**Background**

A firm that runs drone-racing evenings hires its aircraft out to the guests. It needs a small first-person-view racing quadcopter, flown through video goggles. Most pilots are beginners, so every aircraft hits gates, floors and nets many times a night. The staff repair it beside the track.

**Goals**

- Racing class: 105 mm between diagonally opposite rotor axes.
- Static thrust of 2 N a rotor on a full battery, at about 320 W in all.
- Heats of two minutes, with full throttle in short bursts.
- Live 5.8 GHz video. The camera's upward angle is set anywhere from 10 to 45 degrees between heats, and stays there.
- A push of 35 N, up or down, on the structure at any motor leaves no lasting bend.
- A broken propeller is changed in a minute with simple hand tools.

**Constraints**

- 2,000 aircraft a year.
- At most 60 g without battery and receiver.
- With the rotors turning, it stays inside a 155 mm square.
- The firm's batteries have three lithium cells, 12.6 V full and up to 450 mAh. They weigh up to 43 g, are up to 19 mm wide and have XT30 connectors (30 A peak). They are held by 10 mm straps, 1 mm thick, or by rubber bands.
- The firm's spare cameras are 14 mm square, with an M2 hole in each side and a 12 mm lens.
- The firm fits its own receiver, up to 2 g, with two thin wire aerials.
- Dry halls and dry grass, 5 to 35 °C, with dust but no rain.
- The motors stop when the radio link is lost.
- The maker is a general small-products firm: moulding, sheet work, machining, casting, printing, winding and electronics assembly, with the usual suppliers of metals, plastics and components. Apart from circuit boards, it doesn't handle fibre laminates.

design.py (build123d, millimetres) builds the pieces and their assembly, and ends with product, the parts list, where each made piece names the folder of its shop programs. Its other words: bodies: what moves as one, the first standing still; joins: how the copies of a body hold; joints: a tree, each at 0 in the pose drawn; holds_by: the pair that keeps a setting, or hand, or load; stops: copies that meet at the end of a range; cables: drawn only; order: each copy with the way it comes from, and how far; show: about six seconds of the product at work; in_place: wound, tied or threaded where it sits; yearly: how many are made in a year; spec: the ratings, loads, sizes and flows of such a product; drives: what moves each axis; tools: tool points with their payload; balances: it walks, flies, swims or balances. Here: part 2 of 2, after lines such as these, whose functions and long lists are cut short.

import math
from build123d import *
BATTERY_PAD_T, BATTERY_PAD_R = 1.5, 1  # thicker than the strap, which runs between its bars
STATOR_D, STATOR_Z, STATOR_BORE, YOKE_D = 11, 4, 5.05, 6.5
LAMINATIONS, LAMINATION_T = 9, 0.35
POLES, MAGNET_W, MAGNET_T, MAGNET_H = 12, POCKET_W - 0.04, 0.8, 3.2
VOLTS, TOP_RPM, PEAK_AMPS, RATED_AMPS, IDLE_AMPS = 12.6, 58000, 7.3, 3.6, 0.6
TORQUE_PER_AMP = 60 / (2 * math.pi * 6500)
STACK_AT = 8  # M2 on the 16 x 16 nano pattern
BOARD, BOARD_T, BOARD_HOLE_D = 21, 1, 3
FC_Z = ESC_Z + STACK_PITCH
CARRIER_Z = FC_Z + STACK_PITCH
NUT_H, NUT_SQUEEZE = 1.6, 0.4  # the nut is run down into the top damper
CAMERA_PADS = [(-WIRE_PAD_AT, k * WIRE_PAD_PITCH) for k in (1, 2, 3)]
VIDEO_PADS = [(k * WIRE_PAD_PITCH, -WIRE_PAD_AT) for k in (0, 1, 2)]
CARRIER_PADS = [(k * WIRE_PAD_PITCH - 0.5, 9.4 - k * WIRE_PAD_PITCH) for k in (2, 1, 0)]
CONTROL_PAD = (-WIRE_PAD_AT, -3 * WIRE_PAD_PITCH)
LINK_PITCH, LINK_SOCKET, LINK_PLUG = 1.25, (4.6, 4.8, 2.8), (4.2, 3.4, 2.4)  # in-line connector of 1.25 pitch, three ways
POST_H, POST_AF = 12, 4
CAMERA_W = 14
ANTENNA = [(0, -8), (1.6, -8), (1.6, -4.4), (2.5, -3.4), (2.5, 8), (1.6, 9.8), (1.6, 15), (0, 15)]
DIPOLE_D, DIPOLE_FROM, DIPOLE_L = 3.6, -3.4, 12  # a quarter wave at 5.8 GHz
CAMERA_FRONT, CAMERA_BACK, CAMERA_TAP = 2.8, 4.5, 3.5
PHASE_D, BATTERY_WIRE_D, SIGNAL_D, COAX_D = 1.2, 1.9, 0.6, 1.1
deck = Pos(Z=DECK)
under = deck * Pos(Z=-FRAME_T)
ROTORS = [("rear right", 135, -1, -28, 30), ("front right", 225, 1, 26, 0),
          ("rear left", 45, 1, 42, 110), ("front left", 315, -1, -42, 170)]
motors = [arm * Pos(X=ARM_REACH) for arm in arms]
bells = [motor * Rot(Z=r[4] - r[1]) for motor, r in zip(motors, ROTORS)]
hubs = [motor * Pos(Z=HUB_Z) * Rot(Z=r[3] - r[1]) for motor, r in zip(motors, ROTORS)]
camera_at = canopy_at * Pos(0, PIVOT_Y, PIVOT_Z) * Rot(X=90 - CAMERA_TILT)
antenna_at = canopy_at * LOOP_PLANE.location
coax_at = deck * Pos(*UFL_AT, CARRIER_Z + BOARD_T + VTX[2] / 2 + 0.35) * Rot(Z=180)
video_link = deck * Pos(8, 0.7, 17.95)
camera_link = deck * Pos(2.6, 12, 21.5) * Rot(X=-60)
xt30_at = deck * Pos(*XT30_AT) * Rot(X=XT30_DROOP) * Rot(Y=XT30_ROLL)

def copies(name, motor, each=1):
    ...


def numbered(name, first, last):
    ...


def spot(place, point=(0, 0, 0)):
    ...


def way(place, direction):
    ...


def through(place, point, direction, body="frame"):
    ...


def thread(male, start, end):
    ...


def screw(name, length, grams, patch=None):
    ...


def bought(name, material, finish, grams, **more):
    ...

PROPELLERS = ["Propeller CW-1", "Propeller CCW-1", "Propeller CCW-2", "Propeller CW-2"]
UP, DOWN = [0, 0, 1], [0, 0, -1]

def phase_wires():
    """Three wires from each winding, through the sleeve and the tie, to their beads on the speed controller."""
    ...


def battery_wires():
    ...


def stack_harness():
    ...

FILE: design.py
def signal(colour, *points):
    return {"d": SIGNAL_D, "finish": f"{colour} plastic", "through": list(points)}


def camera_lead():
    """5 V, ground and video: from the flight controller round the rear right damper to the connector, and on to the camera."""
    wires, pad_z = [], FC_Z + BOARD_T + SIGNAL_D / 2
    for k, colour in enumerate(("red", "white", "yellow")):
        x, bow = (k - 1) * LINK_PITCH, 4.6 - 0.7 * k
        wires.append(signal(colour, through(deck, (*CAMERA_PADS[k], pad_z), (-1, 0.6, 0)),
                            through(deck, (-STACK_AT - bow, STACK_AT - 0.5, pad_z + 0.3), (0, 1, 0.1)),
                            through(deck, (-STACK_AT, STACK_AT + bow + 0.6, pad_z + 1.2), (1, 0.35, 0.15)),
                            through(deck, (x - 1, 14.6 - 0.4 * k, 12.2), (1, 0, 0.3)),
                            through(camera_link, (x, LINK_PLUG[1], 0), (0, -1, 0))))
        wires.append(signal(colour, through(camera_link, (x, -LINK_SOCKET[1], 0), (0, -1, 0)),
                            through(deck, (x, 7.6, 31.2 - 0.3 * k), (-0.8, -0.8, 0.1)),
                            through(camera_at, (x - 3, 0, 1 - CAMERA_BACK), (0, 0, 1), "camera")))
    return wires


def video_lead():
    """Battery, ground and video to the transmitter's carrier, and one wire that sets channel and power."""
    wires, fc_z, carrier_z = [], FC_Z + BOARD_T + SIGNAL_D / 2, CARRIER_Z + BOARD_T + SIGNAL_D / 2
    for k, colour in enumerate(("yellow", "black", "red")):
        x, pad = (k - 1) * LINK_PITCH, VIDEO_PADS[k]
        wires.append(signal(colour, through(deck, (*pad, fc_z), (0, -1, 0)),
                            through(deck, (pad[0], -12.4, CARRIER_Z), (0, 0, 1)),
                            through(deck, (pad[0] + 2, -9.6 + 0.2 * k, 18), (1, 0.9, 0.3)),
                            through(video_link, (x, -LINK_SOCKET[1], 0), (0, 1, 0))))
        wires.append(signal(colour, through(video_link, (x, LINK_PLUG[1], 0), (0, 1, 0)),
                            through(deck, (4.6 + 0.2 * k, CARRIER_PADS[k][1] - 0.2, 17.6 + 0.2 * k), (-1, 0.15, -0.4)),
                            through(deck, (*CARRIER_PADS[k], carrier_z), (-1, 0, -1))))
    wires.append(signal("white", through(deck, (*CONTROL_PAD, fc_z), (-1, 0, 0)),
                        through(deck, (-12.5, CONTROL_PAD[1], CARRIER_Z - 0.9), (0, 0, 1)),
                        through(deck, (*CONTROL_PAD, carrier_z), (1, 0, -0.25))))
    return wires


def coax():
    """45 long, with a loop under the camera, so that it is plugged in while the canopy is still off."""
    return {"d": COAX_D, "finish": "black rubber", "through": [
        through(coax_at, (0, 3, 1.3), (0, 1, 0)), through(deck, (-3, -3, 16.9), (0, -1, 0.15)),
        through(deck, (0.6, -6.6, 17.7), (1, 0, 0.15)), through(deck, (4.2, -3, 18.5), (0, 1, 0.15)),
        through(deck, (-1.5, 9.5, 21), (-0.1, 1, 0.25)), through(antenna_at, (0, 0, ANTENNA[0][1]), (0, 0, 1)),
        through(antenna_at, (0, 0, DIPOLE_FROM), (0, 0, 1))]}


def motor_steps(n):
    def one(name, each=1, k=0):
        return [copies(name, n, each)[k]]
    bearings = [one("Bearing outer ring", 2, k) + one("Bearing inner ring", 2, k) for k in (0, 1)]
    return [
        {"group": f"stator {n + 1}", "steps": [  # stacked on a keyed mandrel and bonded, then coated and wound as one
            {"put": one("Lamination", LAMINATIONS)},
            *[{"put": [c], "from": UP, "travel": 8} for c in copies("Lamination", n, LAMINATIONS)[1:]],
            {"put": one("Stator insulation"), "in_place": "poured"},
            {"put": one("Winding"), "in_place": "wound"}]},
        {"group": f"bell {n + 1}", "steps": [
            {"put": one("Bell top")},
            {"put": one("Shaft"), "from": DOWN, "travel": 14},
            {"put": one("Flux ring"), "from": DOWN, "travel": 12},
            {"put": copies("Magnet", n, POLES), "from": DOWN, "travel": 12},
            {"put": one("Balancing putty"), "in_place": "poured"}]},  # on the balancing machine, which shows where and how much
        {"group": f"motor {n + 1}", "steps": [
            {"put": one("Motor base")},
            {"put": bearings[0], "from": DOWN, "travel": 5},
            {"put": bearings[1], "from": UP, "travel": 5},
            {"put": [f"@stator {n + 1}"], "from": UP, "travel": 8},
            {"put": one("Lead sleeve"), "from": way(motors[n], (-1, 0, 0)), "travel": 5},
            {"put": [f"@bell {n + 1}"], "from": UP, "travel": 14},
            {"put": one("Shim"), "from": DOWN, "travel": 5},
            {"put": one("E-clip"), "from": way(bells[n], (-1, 0, 0)), "travel": 8}]},
        {"put": [f"@motor {n + 1}"], "from": UP, "travel": 10},
        {"put": copies("Motor screw", n, 4), "from": DOWN, "travel": 10}]


def board_steps(level, board, more):
    return [{"group": board.lower(), "steps": [
        {"put": [f"{board}-1"]}, {"put": copies("Damper", level, 4), "from": UP, "travel": 6}, *more]},
        {"put": [f"@{board.lower()}"], "from": UP, "travel": 22}]


def link_steps(n, link, side):
    return [{"group": f"link {n}", "steps": [
        {"put": [f"Lead socket-{n}"]}, {"put": [f"Lead plug-{n}"], "from": way(link, (0, 1, 0)), "travel": 6}]},
        {"put": [f"@link {n}"], "from": side, "travel": 12}]


def motor_joins(n):
    base, insulation, bell, shaft, ring = (copies(name, n)[0] for name in (
        "Motor base", "Stator insulation", "Bell top", "Shaft", "Flux ring"))
    stack = copies("Lamination", n, LAMINATIONS)
    return [*[[c, base, "press"] for c in copies("Bearing outer ring", n, 2)],  # a light fit with retaining compound
            *[[c, shaft, "press"] for c in copies("Bearing inner ring", n, 2)],
            *[[c, base, "glue"] for c in stack],
            *[[a, b, "glue"] for a, b in zip(stack, [*stack[1:], insulation])],
            [copies("Winding", n)[0], insulation, "tie"],
            [bell, shaft, "press"], [bell, ring, "press"], [bell, ring, "glue"],  # pressed on with retaining compound
            *[[c, ring, "glue"] for c in copies("Magnet", n, POLES) + copies("Balancing putty", n)],
            [copies("E-clip", n)[0], shaft, "snap"], [PROPELLERS[n], shaft, "press"],
            [copies("Cable tie", n)[0], "Frame-1", "tie"]]


CAMERA = "nano FPV camera 14 x 14, 700 lines, 2.1 mm lens, brass M2 inserts, 5 V 0.8 W"
BEARING = "ball bearing 681XZZ 1.5 x 4 x 2"
AERIAL = "5.8 GHz copper tube dipole with U.FL lead"
PLUG = "XT30 plug 15 A, 30 A peak"
CAMERA_PARTS = ["Camera case-1", "Camera sensor board-1", "Camera lens-1", "Camera glass-1"]
TILT_RANGE = [-25.5, 23.1]  # the case, or the lens, meets the canopy's roof
TURNS = 360
THRUST = 2  # newtons a rotor at full throttle


def spin(*turns):
    return {r[0]: r[2] * t * TURNS for r, t in zip(ROTORS, turns)}


product = {
    "name": "FPV racing quadcopter 105 mm",
    "yearly": 2000,
    "pieces": {
        "Frame": {"folder": "frame", "material": "aluminium 7075-T6", "finish": "black anodised"},  # as stiff as carbon laminate
        "Canopy": {"folder": "canopy", "material": "PA12", "finish": "#ff8a1e plastic"},
        "Propeller CW": {"folder": "propeller_cw", "material": "PA6", "finish": "#727177 plastic"},  # fills thinner than PC
        "Propeller CCW": {"folder": "propeller_ccw", "material": "PA6", "finish": "#727177 plastic"},
        "Motor base": {"folder": "motor_base", "material": "aluminium 7075-T6", "finish": "aluminium"},
        "Bell top": {"folder": "bell_top", "material": "aluminium 6061-T6", "finish": "black anodised"},
        "Flux ring": {"folder": "flux_ring", "material": "free-cutting steel 11SMnPb30", "finish": "blackened steel"},
        "Shaft": {"folder": "shaft", "material": "stainless steel 420", "finish": "stainless steel"},
        "Lamination": {"folder": "lamination", "material": "electrical steel M270-35A", "finish": "steel"},
        "Battery pad": {"folder": "battery_pad", "material": "rubber EPDM", "finish": "black rubber"},
        "Speed controller": {"folder": "speed_controller", "material": "FR4", "finish": "black plastic"},
        "Flight controller": {"folder": "flight_controller", "material": "FR4", "finish": "black plastic"},
        "Carrier board": {"folder": "carrier_board", "material": "FR4", "finish": "black plastic"},
        "Winding": bought("enamelled copper wire 0.2, three-phase motor winding in delta, 17 turns a tooth, 6500 rpm/V, 12.6 V 7.3 A peak",
                          "copper", "copper", 0.5),
        "Stator insulation": bought("insulating epoxy resin, fused on", "resin", "#4f9a48 paint", 0.04),
        "Balancing putty": bought("epoxy balancing putty", "resin", "#3f6fb5 plastic", 0.001),
        "Magnet": bought("neodymium arc magnet N52H, D13, 2.46 x 0.8 x 3.2", "neodymium", "nickel", 0.05),
        "Bearing outer ring": bought(BEARING, "steel", "steel", 0.09),
        "Bearing inner ring": bought(BEARING, "steel", "steel", 0.03),
        "Shim": bought("shim washer 1.5 x 2.3 x 0.3", "brass", "brass", 0.006),
        "E-clip": bought("E-clip DIN 6799 for a 1.2 groove", "spring steel", "blackened steel", 0.015, flexible=True),
        "Motor screw": screw("small-head socket cap screw", 4, 0.15, patch="thread-locking"),
        "Stack screw": screw("countersunk socket screw", 20, 0.42, patch="thread-locking"),
        "Post screw": screw("countersunk socket screw", 8, 0.19),
        "Canopy screw": screw("button head socket screw", 8, 0.22),
        # A fused polyamide patch, DIN 267-28, fitted dry: it spares the ABS case and grips again after each change of tilt
        "Camera screw": screw("button head socket screw", 4, 0.14, patch="nylon"),
        "Post": bought("nylon hexagon standoff M2x12", "PA6", "black plastic", 0.15, threads=[thread(False, [0, 0, 0], [0, 0, POST_H])]),
        "Stack nut": bought("self-locking nylon nut M2", "PA6", "black plastic", 0.02, threads=[thread(False, [0, 0, 0], [0, 0, NUT_H])]),
        "Deck nut": {"bought": "ISO4035 M2", "finish": "stainless steel"},  # clamps its screw to the frame with about 400 N
        "Damper": bought("silicone rubber damping grommet M2", "silicone", "#9a9ca6 plastic", 0.055),
        "Solder joint": bought("solder SAC305", "tin", "chrome", 0.025),
        "Stack socket": bought("JST SH socket SM06B-SRSS-TB", "PA6", "#eee6dc plastic", 0.12),
        "Stack plug": bought("JST SH plug SHR-06V-S", "PA6", "#eee6dc plastic", 0.05),
        "Lead socket": bought("wire-to-wire socket, 1.25 pitch, 3 ways", "PA6", "#f3e6de plastic", 0.06),
        "Lead plug": bought("wire-to-wire plug, 1.25 pitch, 3 ways", "PA6", "#f3e6de plastic", 0.05),
        "Video transmitter": bought("nano video transmitter module 5.8 GHz 25 to 400 mW, 5 V 2 W", "FR4", "#26262a plastic", 1),
        "Coax plug": bought("U.FL coaxial plug", "brass", "gold", 0.05),
        "Antenna sleeve": bought(AERIAL, "polyolefin", "#38393d plastic", 0.25),
        "Antenna tube": bought(AERIAL, "copper", "copper", 0.4),
        "Antenna whip": bought(AERIAL, "copper", "white plastic", 0.1),
        "Camera case": bought(CAMERA, "ABS", "black plastic", 0.9, threads=[
            thread(False, [s * CAMERA_W / 2, 0, 0], [s * (CAMERA_W / 2 - CAMERA_TAP), 0, 0]) for s in (1, -1)]),
        "Camera sensor board": bought(CAMERA, "FR4", "#1d3a24 plastic", 0.6),
        "Camera lens": bought(CAMERA, "aluminium", "#3c3d44 paint", 1.3),
        "Camera glass": bought(CAMERA, "glass", "#101c1e plastic", 0.2),
        "Lead sleeve": bought("heat-shrink sleeve 3 mm", "polyolefin", "#38393d plastic", 0.04),
        "Shrink sleeve": bought("heat-shrink sleeve 3 mm, short", "polyolefin", "#38393d plastic", 0.03),
        "Cable tie": bought("nylon cable tie 2 mm", "PA6", "black plastic", 0.06),
        "Antenna tie": bought("nylon cable tie 2 mm, for the antenna", "PA6", "black plastic", 0.06),
        "Battery plug": bought(PLUG, "PA6", "#fbc531 plastic", 0.35),
        "Battery pin": bought(PLUG, "brass", "gold", 0.25),
    },
    "bodies": {
        "frame": ["Frame-1"],
        **{f"{r[0]} rotor": [PROPELLERS[n], *[c for name, each in (("Bell top", 1), ("Flux ring", 1), ("Magnet", POLES), ("Shaft", 1),
                                                                  ("Balancing putty", 1), ("Bearing inner ring", 2), ("Shim", 1), ("E-clip", 1))
                                              for c in copies(name, n, each)]] for n, r in enumerate(ROTORS)},
        "camera": [*CAMERA_PARTS, "Camera screw-1", "Camera screw-2"],
    },
    "joins": [
        *[join for n in range(4) for join in motor_joins(n)],
        ["Battery pad-1", "Frame-1", "glue"],
        *[[c, "Speed controller-1", "solder"] for c in numbered("Solder joint", 1, 12)],
        ["Stack socket-1", "Speed controller-1", "solder"], ["Stack socket-2", "Flight controller-1", "solder"],
        *[[f"{kind} plug-{k}", f"{kind} socket-{k}", "press"] for kind in ("Stack", "Lead") for k in (1, 2)],
        ["Video transmitter-1", "Carrier board-1", "solder"],
        ["Coax plug-1", "Video transmitter-1", "press"],  # it clicks over a bead on its socket
        ["Antenna sleeve-1", "Canopy-1", "press"],
        ["Antenna tie-1", "Antenna sleeve-1", "tie"],
        ["Camera glass-1", "Camera lens-1", "glue"],
        *[[c, "Camera case-1", "glue"] for c in ("Camera lens-1", "Camera sensor board-1")],
        *[[f"Shrink sleeve-{k}", f"Battery pin-{k}", "crimp"] for k in (1, 2)],
    ],
    "joints": [
        *[{"name": r[0], "type": "hinge", "on": "frame", "moves": f"{r[0]} rotor", "at": spot(m, (0, 0, STATOR_Z)), "axis": UP}
          for r, m in zip(ROTORS, motors)],
        {"name": "camera tilt", "type": "hinge", "on": "frame", "moves": "camera", "at": spot(camera_at), "axis": [-1, 0, 0],
         "range": TILT_RANGE, "holds_by": ["Camera screw-1", "Canopy-1"]},
    ],
    "stops": [{"joint": "camera tilt", "at": at, "between": [part, "Canopy-1"]}
              for at, part in zip(TILT_RANGE, ("Camera case-1", "Camera lens-1"))],
    "drives": [{"joint": r[0], "by": [copies("Winding", n)[0], copies("Magnet", n, POLES)[0]], "speed": TOP_RPM * 6, "brake": False,
                "rated": round(TORQUE_PER_AMP * (RATED_AMPS - IDLE_AMPS), 4), "peak": round(TORQUE_PER_AMP * (PEAK_AMPS - IDLE_AMPS), 4)}
               for n, r in enumerate(ROTORS)],
    "tools": [{"on": "Battery pad-1", "at": spot(under, (0, 0, -BATTERY_PAD_T)), "payload_kg": 0.043}],  # the owner's battery, on a strap
    "balances": True,
    # Battery rail: three lithium cells on the XT30 plug, 11.1 V (12.6 V full), 30 A peak, 20 AWG leads to the speed controller.
    #   A 68 uF polymer capacitor, four of 22 uF and a 13 V clamp diode at the inlet keep it under 15 V at plugging in and braking.
    #   Four motors, 7.3 A peak each: a gate driver and three half-bridges of 12 A switches a motor, three 28 AWG wires along each arm.
    #   No brakes or encoders: each channel's processor commutates from back-EMF and brakes by shorting the phases.
    #   Stack harness: battery, ground and four DShot throttle signals between speed controller and flight controller.
    #   The signal wires also carry each channel's temperature back; at 90 C the flight controller lowers all four signals together.
    # 3.3 V, 50 mA: linear regulator on the speed controller, for its four processors.
    # 5 V, 1 A: step-down on the flight controller, for the camera (160 mA, camera lead) and the 4.5 V rail.
    # 4.5 V, 250 mA: from that 5 V or from USB, through a Schottky diode each, for the 3.3 V below and the owner's receiver.
    # 3.3 V, 150 mA: linear regulator on the flight controller, for its processor, the inertial sensor and the text overlay.
    # 5 V, 1 A: step-down on the carrier, fed by the video lead, for the transmitter (400 mA); coax from there to the antenna.
    # Stop: disarming or loss of the radio link ends the throttle signals, and all bridges open; pulling the XT30 isolates.
    #   There is no fuse, as on all such racers; the flight controller measures the battery and warns the pilot in the video.
    "cables": [*phase_wires(), *battery_wires(), *stack_harness(), *camera_lead(), *video_lead(), coax()],
    "order": [
        {"put": ["Frame-1"]},
        *[step for n in range(4) for step in motor_steps(n)],
        {"put": numbered("Stack screw", 1, 4), "from": DOWN, "travel": 25},
        {"put": numbered("Deck nut", 1, 4), "from": UP, "travel": 22},
        {"group": "battery lead", "steps": [
            {"put": ["Battery plug-1", "Battery pin-1", "Battery pin-2"]},
            {"put": numbered("Shrink sleeve", 1, 2), "from": way(xt30_at, (0, -1, 0)), "travel": 5}]},
        *board_steps(0, "Speed controller", [{"put": ["Stack socket-1"], "from": UP, "travel": 5},
                                             {"put": ["@battery lead"], "from": DOWN, "travel": 10}]),
        {"put": numbered("Solder joint", 1, 12), "in_place": "poured"},
        {"put": numbered("Cable tie", 1, 4), "in_place": "tied"},
        *board_steps(1, "Flight controller", [{"put": ["Stack socket-2"], "from": UP, "travel": 5}]),
        {"put": numbered("Stack plug", 1, 2), "from": [0, 1, 0], "travel": 6},
        *board_steps(2, "Carrier board", [{"put": ["Video transmitter-1"], "from": UP, "travel": 5}]),
        {"put": numbered("Stack nut", 1, 4), "from": UP, "travel": 5},
        *link_steps(1, video_link, UP),
        {"put": numbered("Post", 1, 3), "from": UP, "travel": 5},
        {"put": numbered("Post screw", 1, 3), "from": DOWN, "travel": 10},
        {"group": "canopy", "steps": [
            {"put": ["Canopy-1"]},
            {"put": CAMERA_PARTS, "path": [[4 * v for v in way(camera_at, (0, 0, -1))], [0, 0, -30]]},
            {"put": ["Camera screw-1"], "from": [1, 0, 0], "travel": 8},
            {"put": ["Camera screw-2"], "from": [-1, 0, 0], "travel": 8}]},
        {"put": ["Coax plug-1"], "from": UP, "travel": 8},  # threaded through the loop first; the antenna hangs behind it
        {"put": ["@canopy"], "from": UP, "travel": 15},
        {"put": numbered("Canopy screw", 1, 3), "from": UP, "travel": 15},
        *link_steps(2, camera_link, [0, 1, 1]),
        {"put": ["Antenna sleeve-1", "Antenna tube-1", "Antenna whip-1"], "from": way(antenna_at, (0, 0, 1)), "travel": 15},
        {"put": ["Antenna tie-1"], "in_place": "tied"},
        {"put": ["Battery pad-1"], "from": DOWN, "travel": 5},
        {"put": PROPELLERS, "from": UP, "travel": 10},  # each shaft is backed up through the frame, to spare its bearings
    ],
    "show": [
        {"move": {"camera tilt": -15}, "seconds": 0.6},
        {"move": {"camera tilt": 15}, "seconds": 0.8},
        {"move": {**spin(1, 1, 1, 1), "camera tilt": 0}, "seconds": 1.2},
        {"move": spin(5, 5, 5, 5), "seconds": 1.4, "steady": True},
        {"move": spin(10, 8, 10, 8), "seconds": 1.1, "steady": True},
        {"move": spin(13, 13, 15, 11), "seconds": 1.1, "steady": True},
    ],
    "spec": {"grams": 46, "volts": VOLTS, "watts": 320,
             "loads": [{"on": propeller, "newtons": THRUST, "way": UP, "at": spot(hub)} for propeller, hub in zip(PROPELLERS, hubs)]},
}
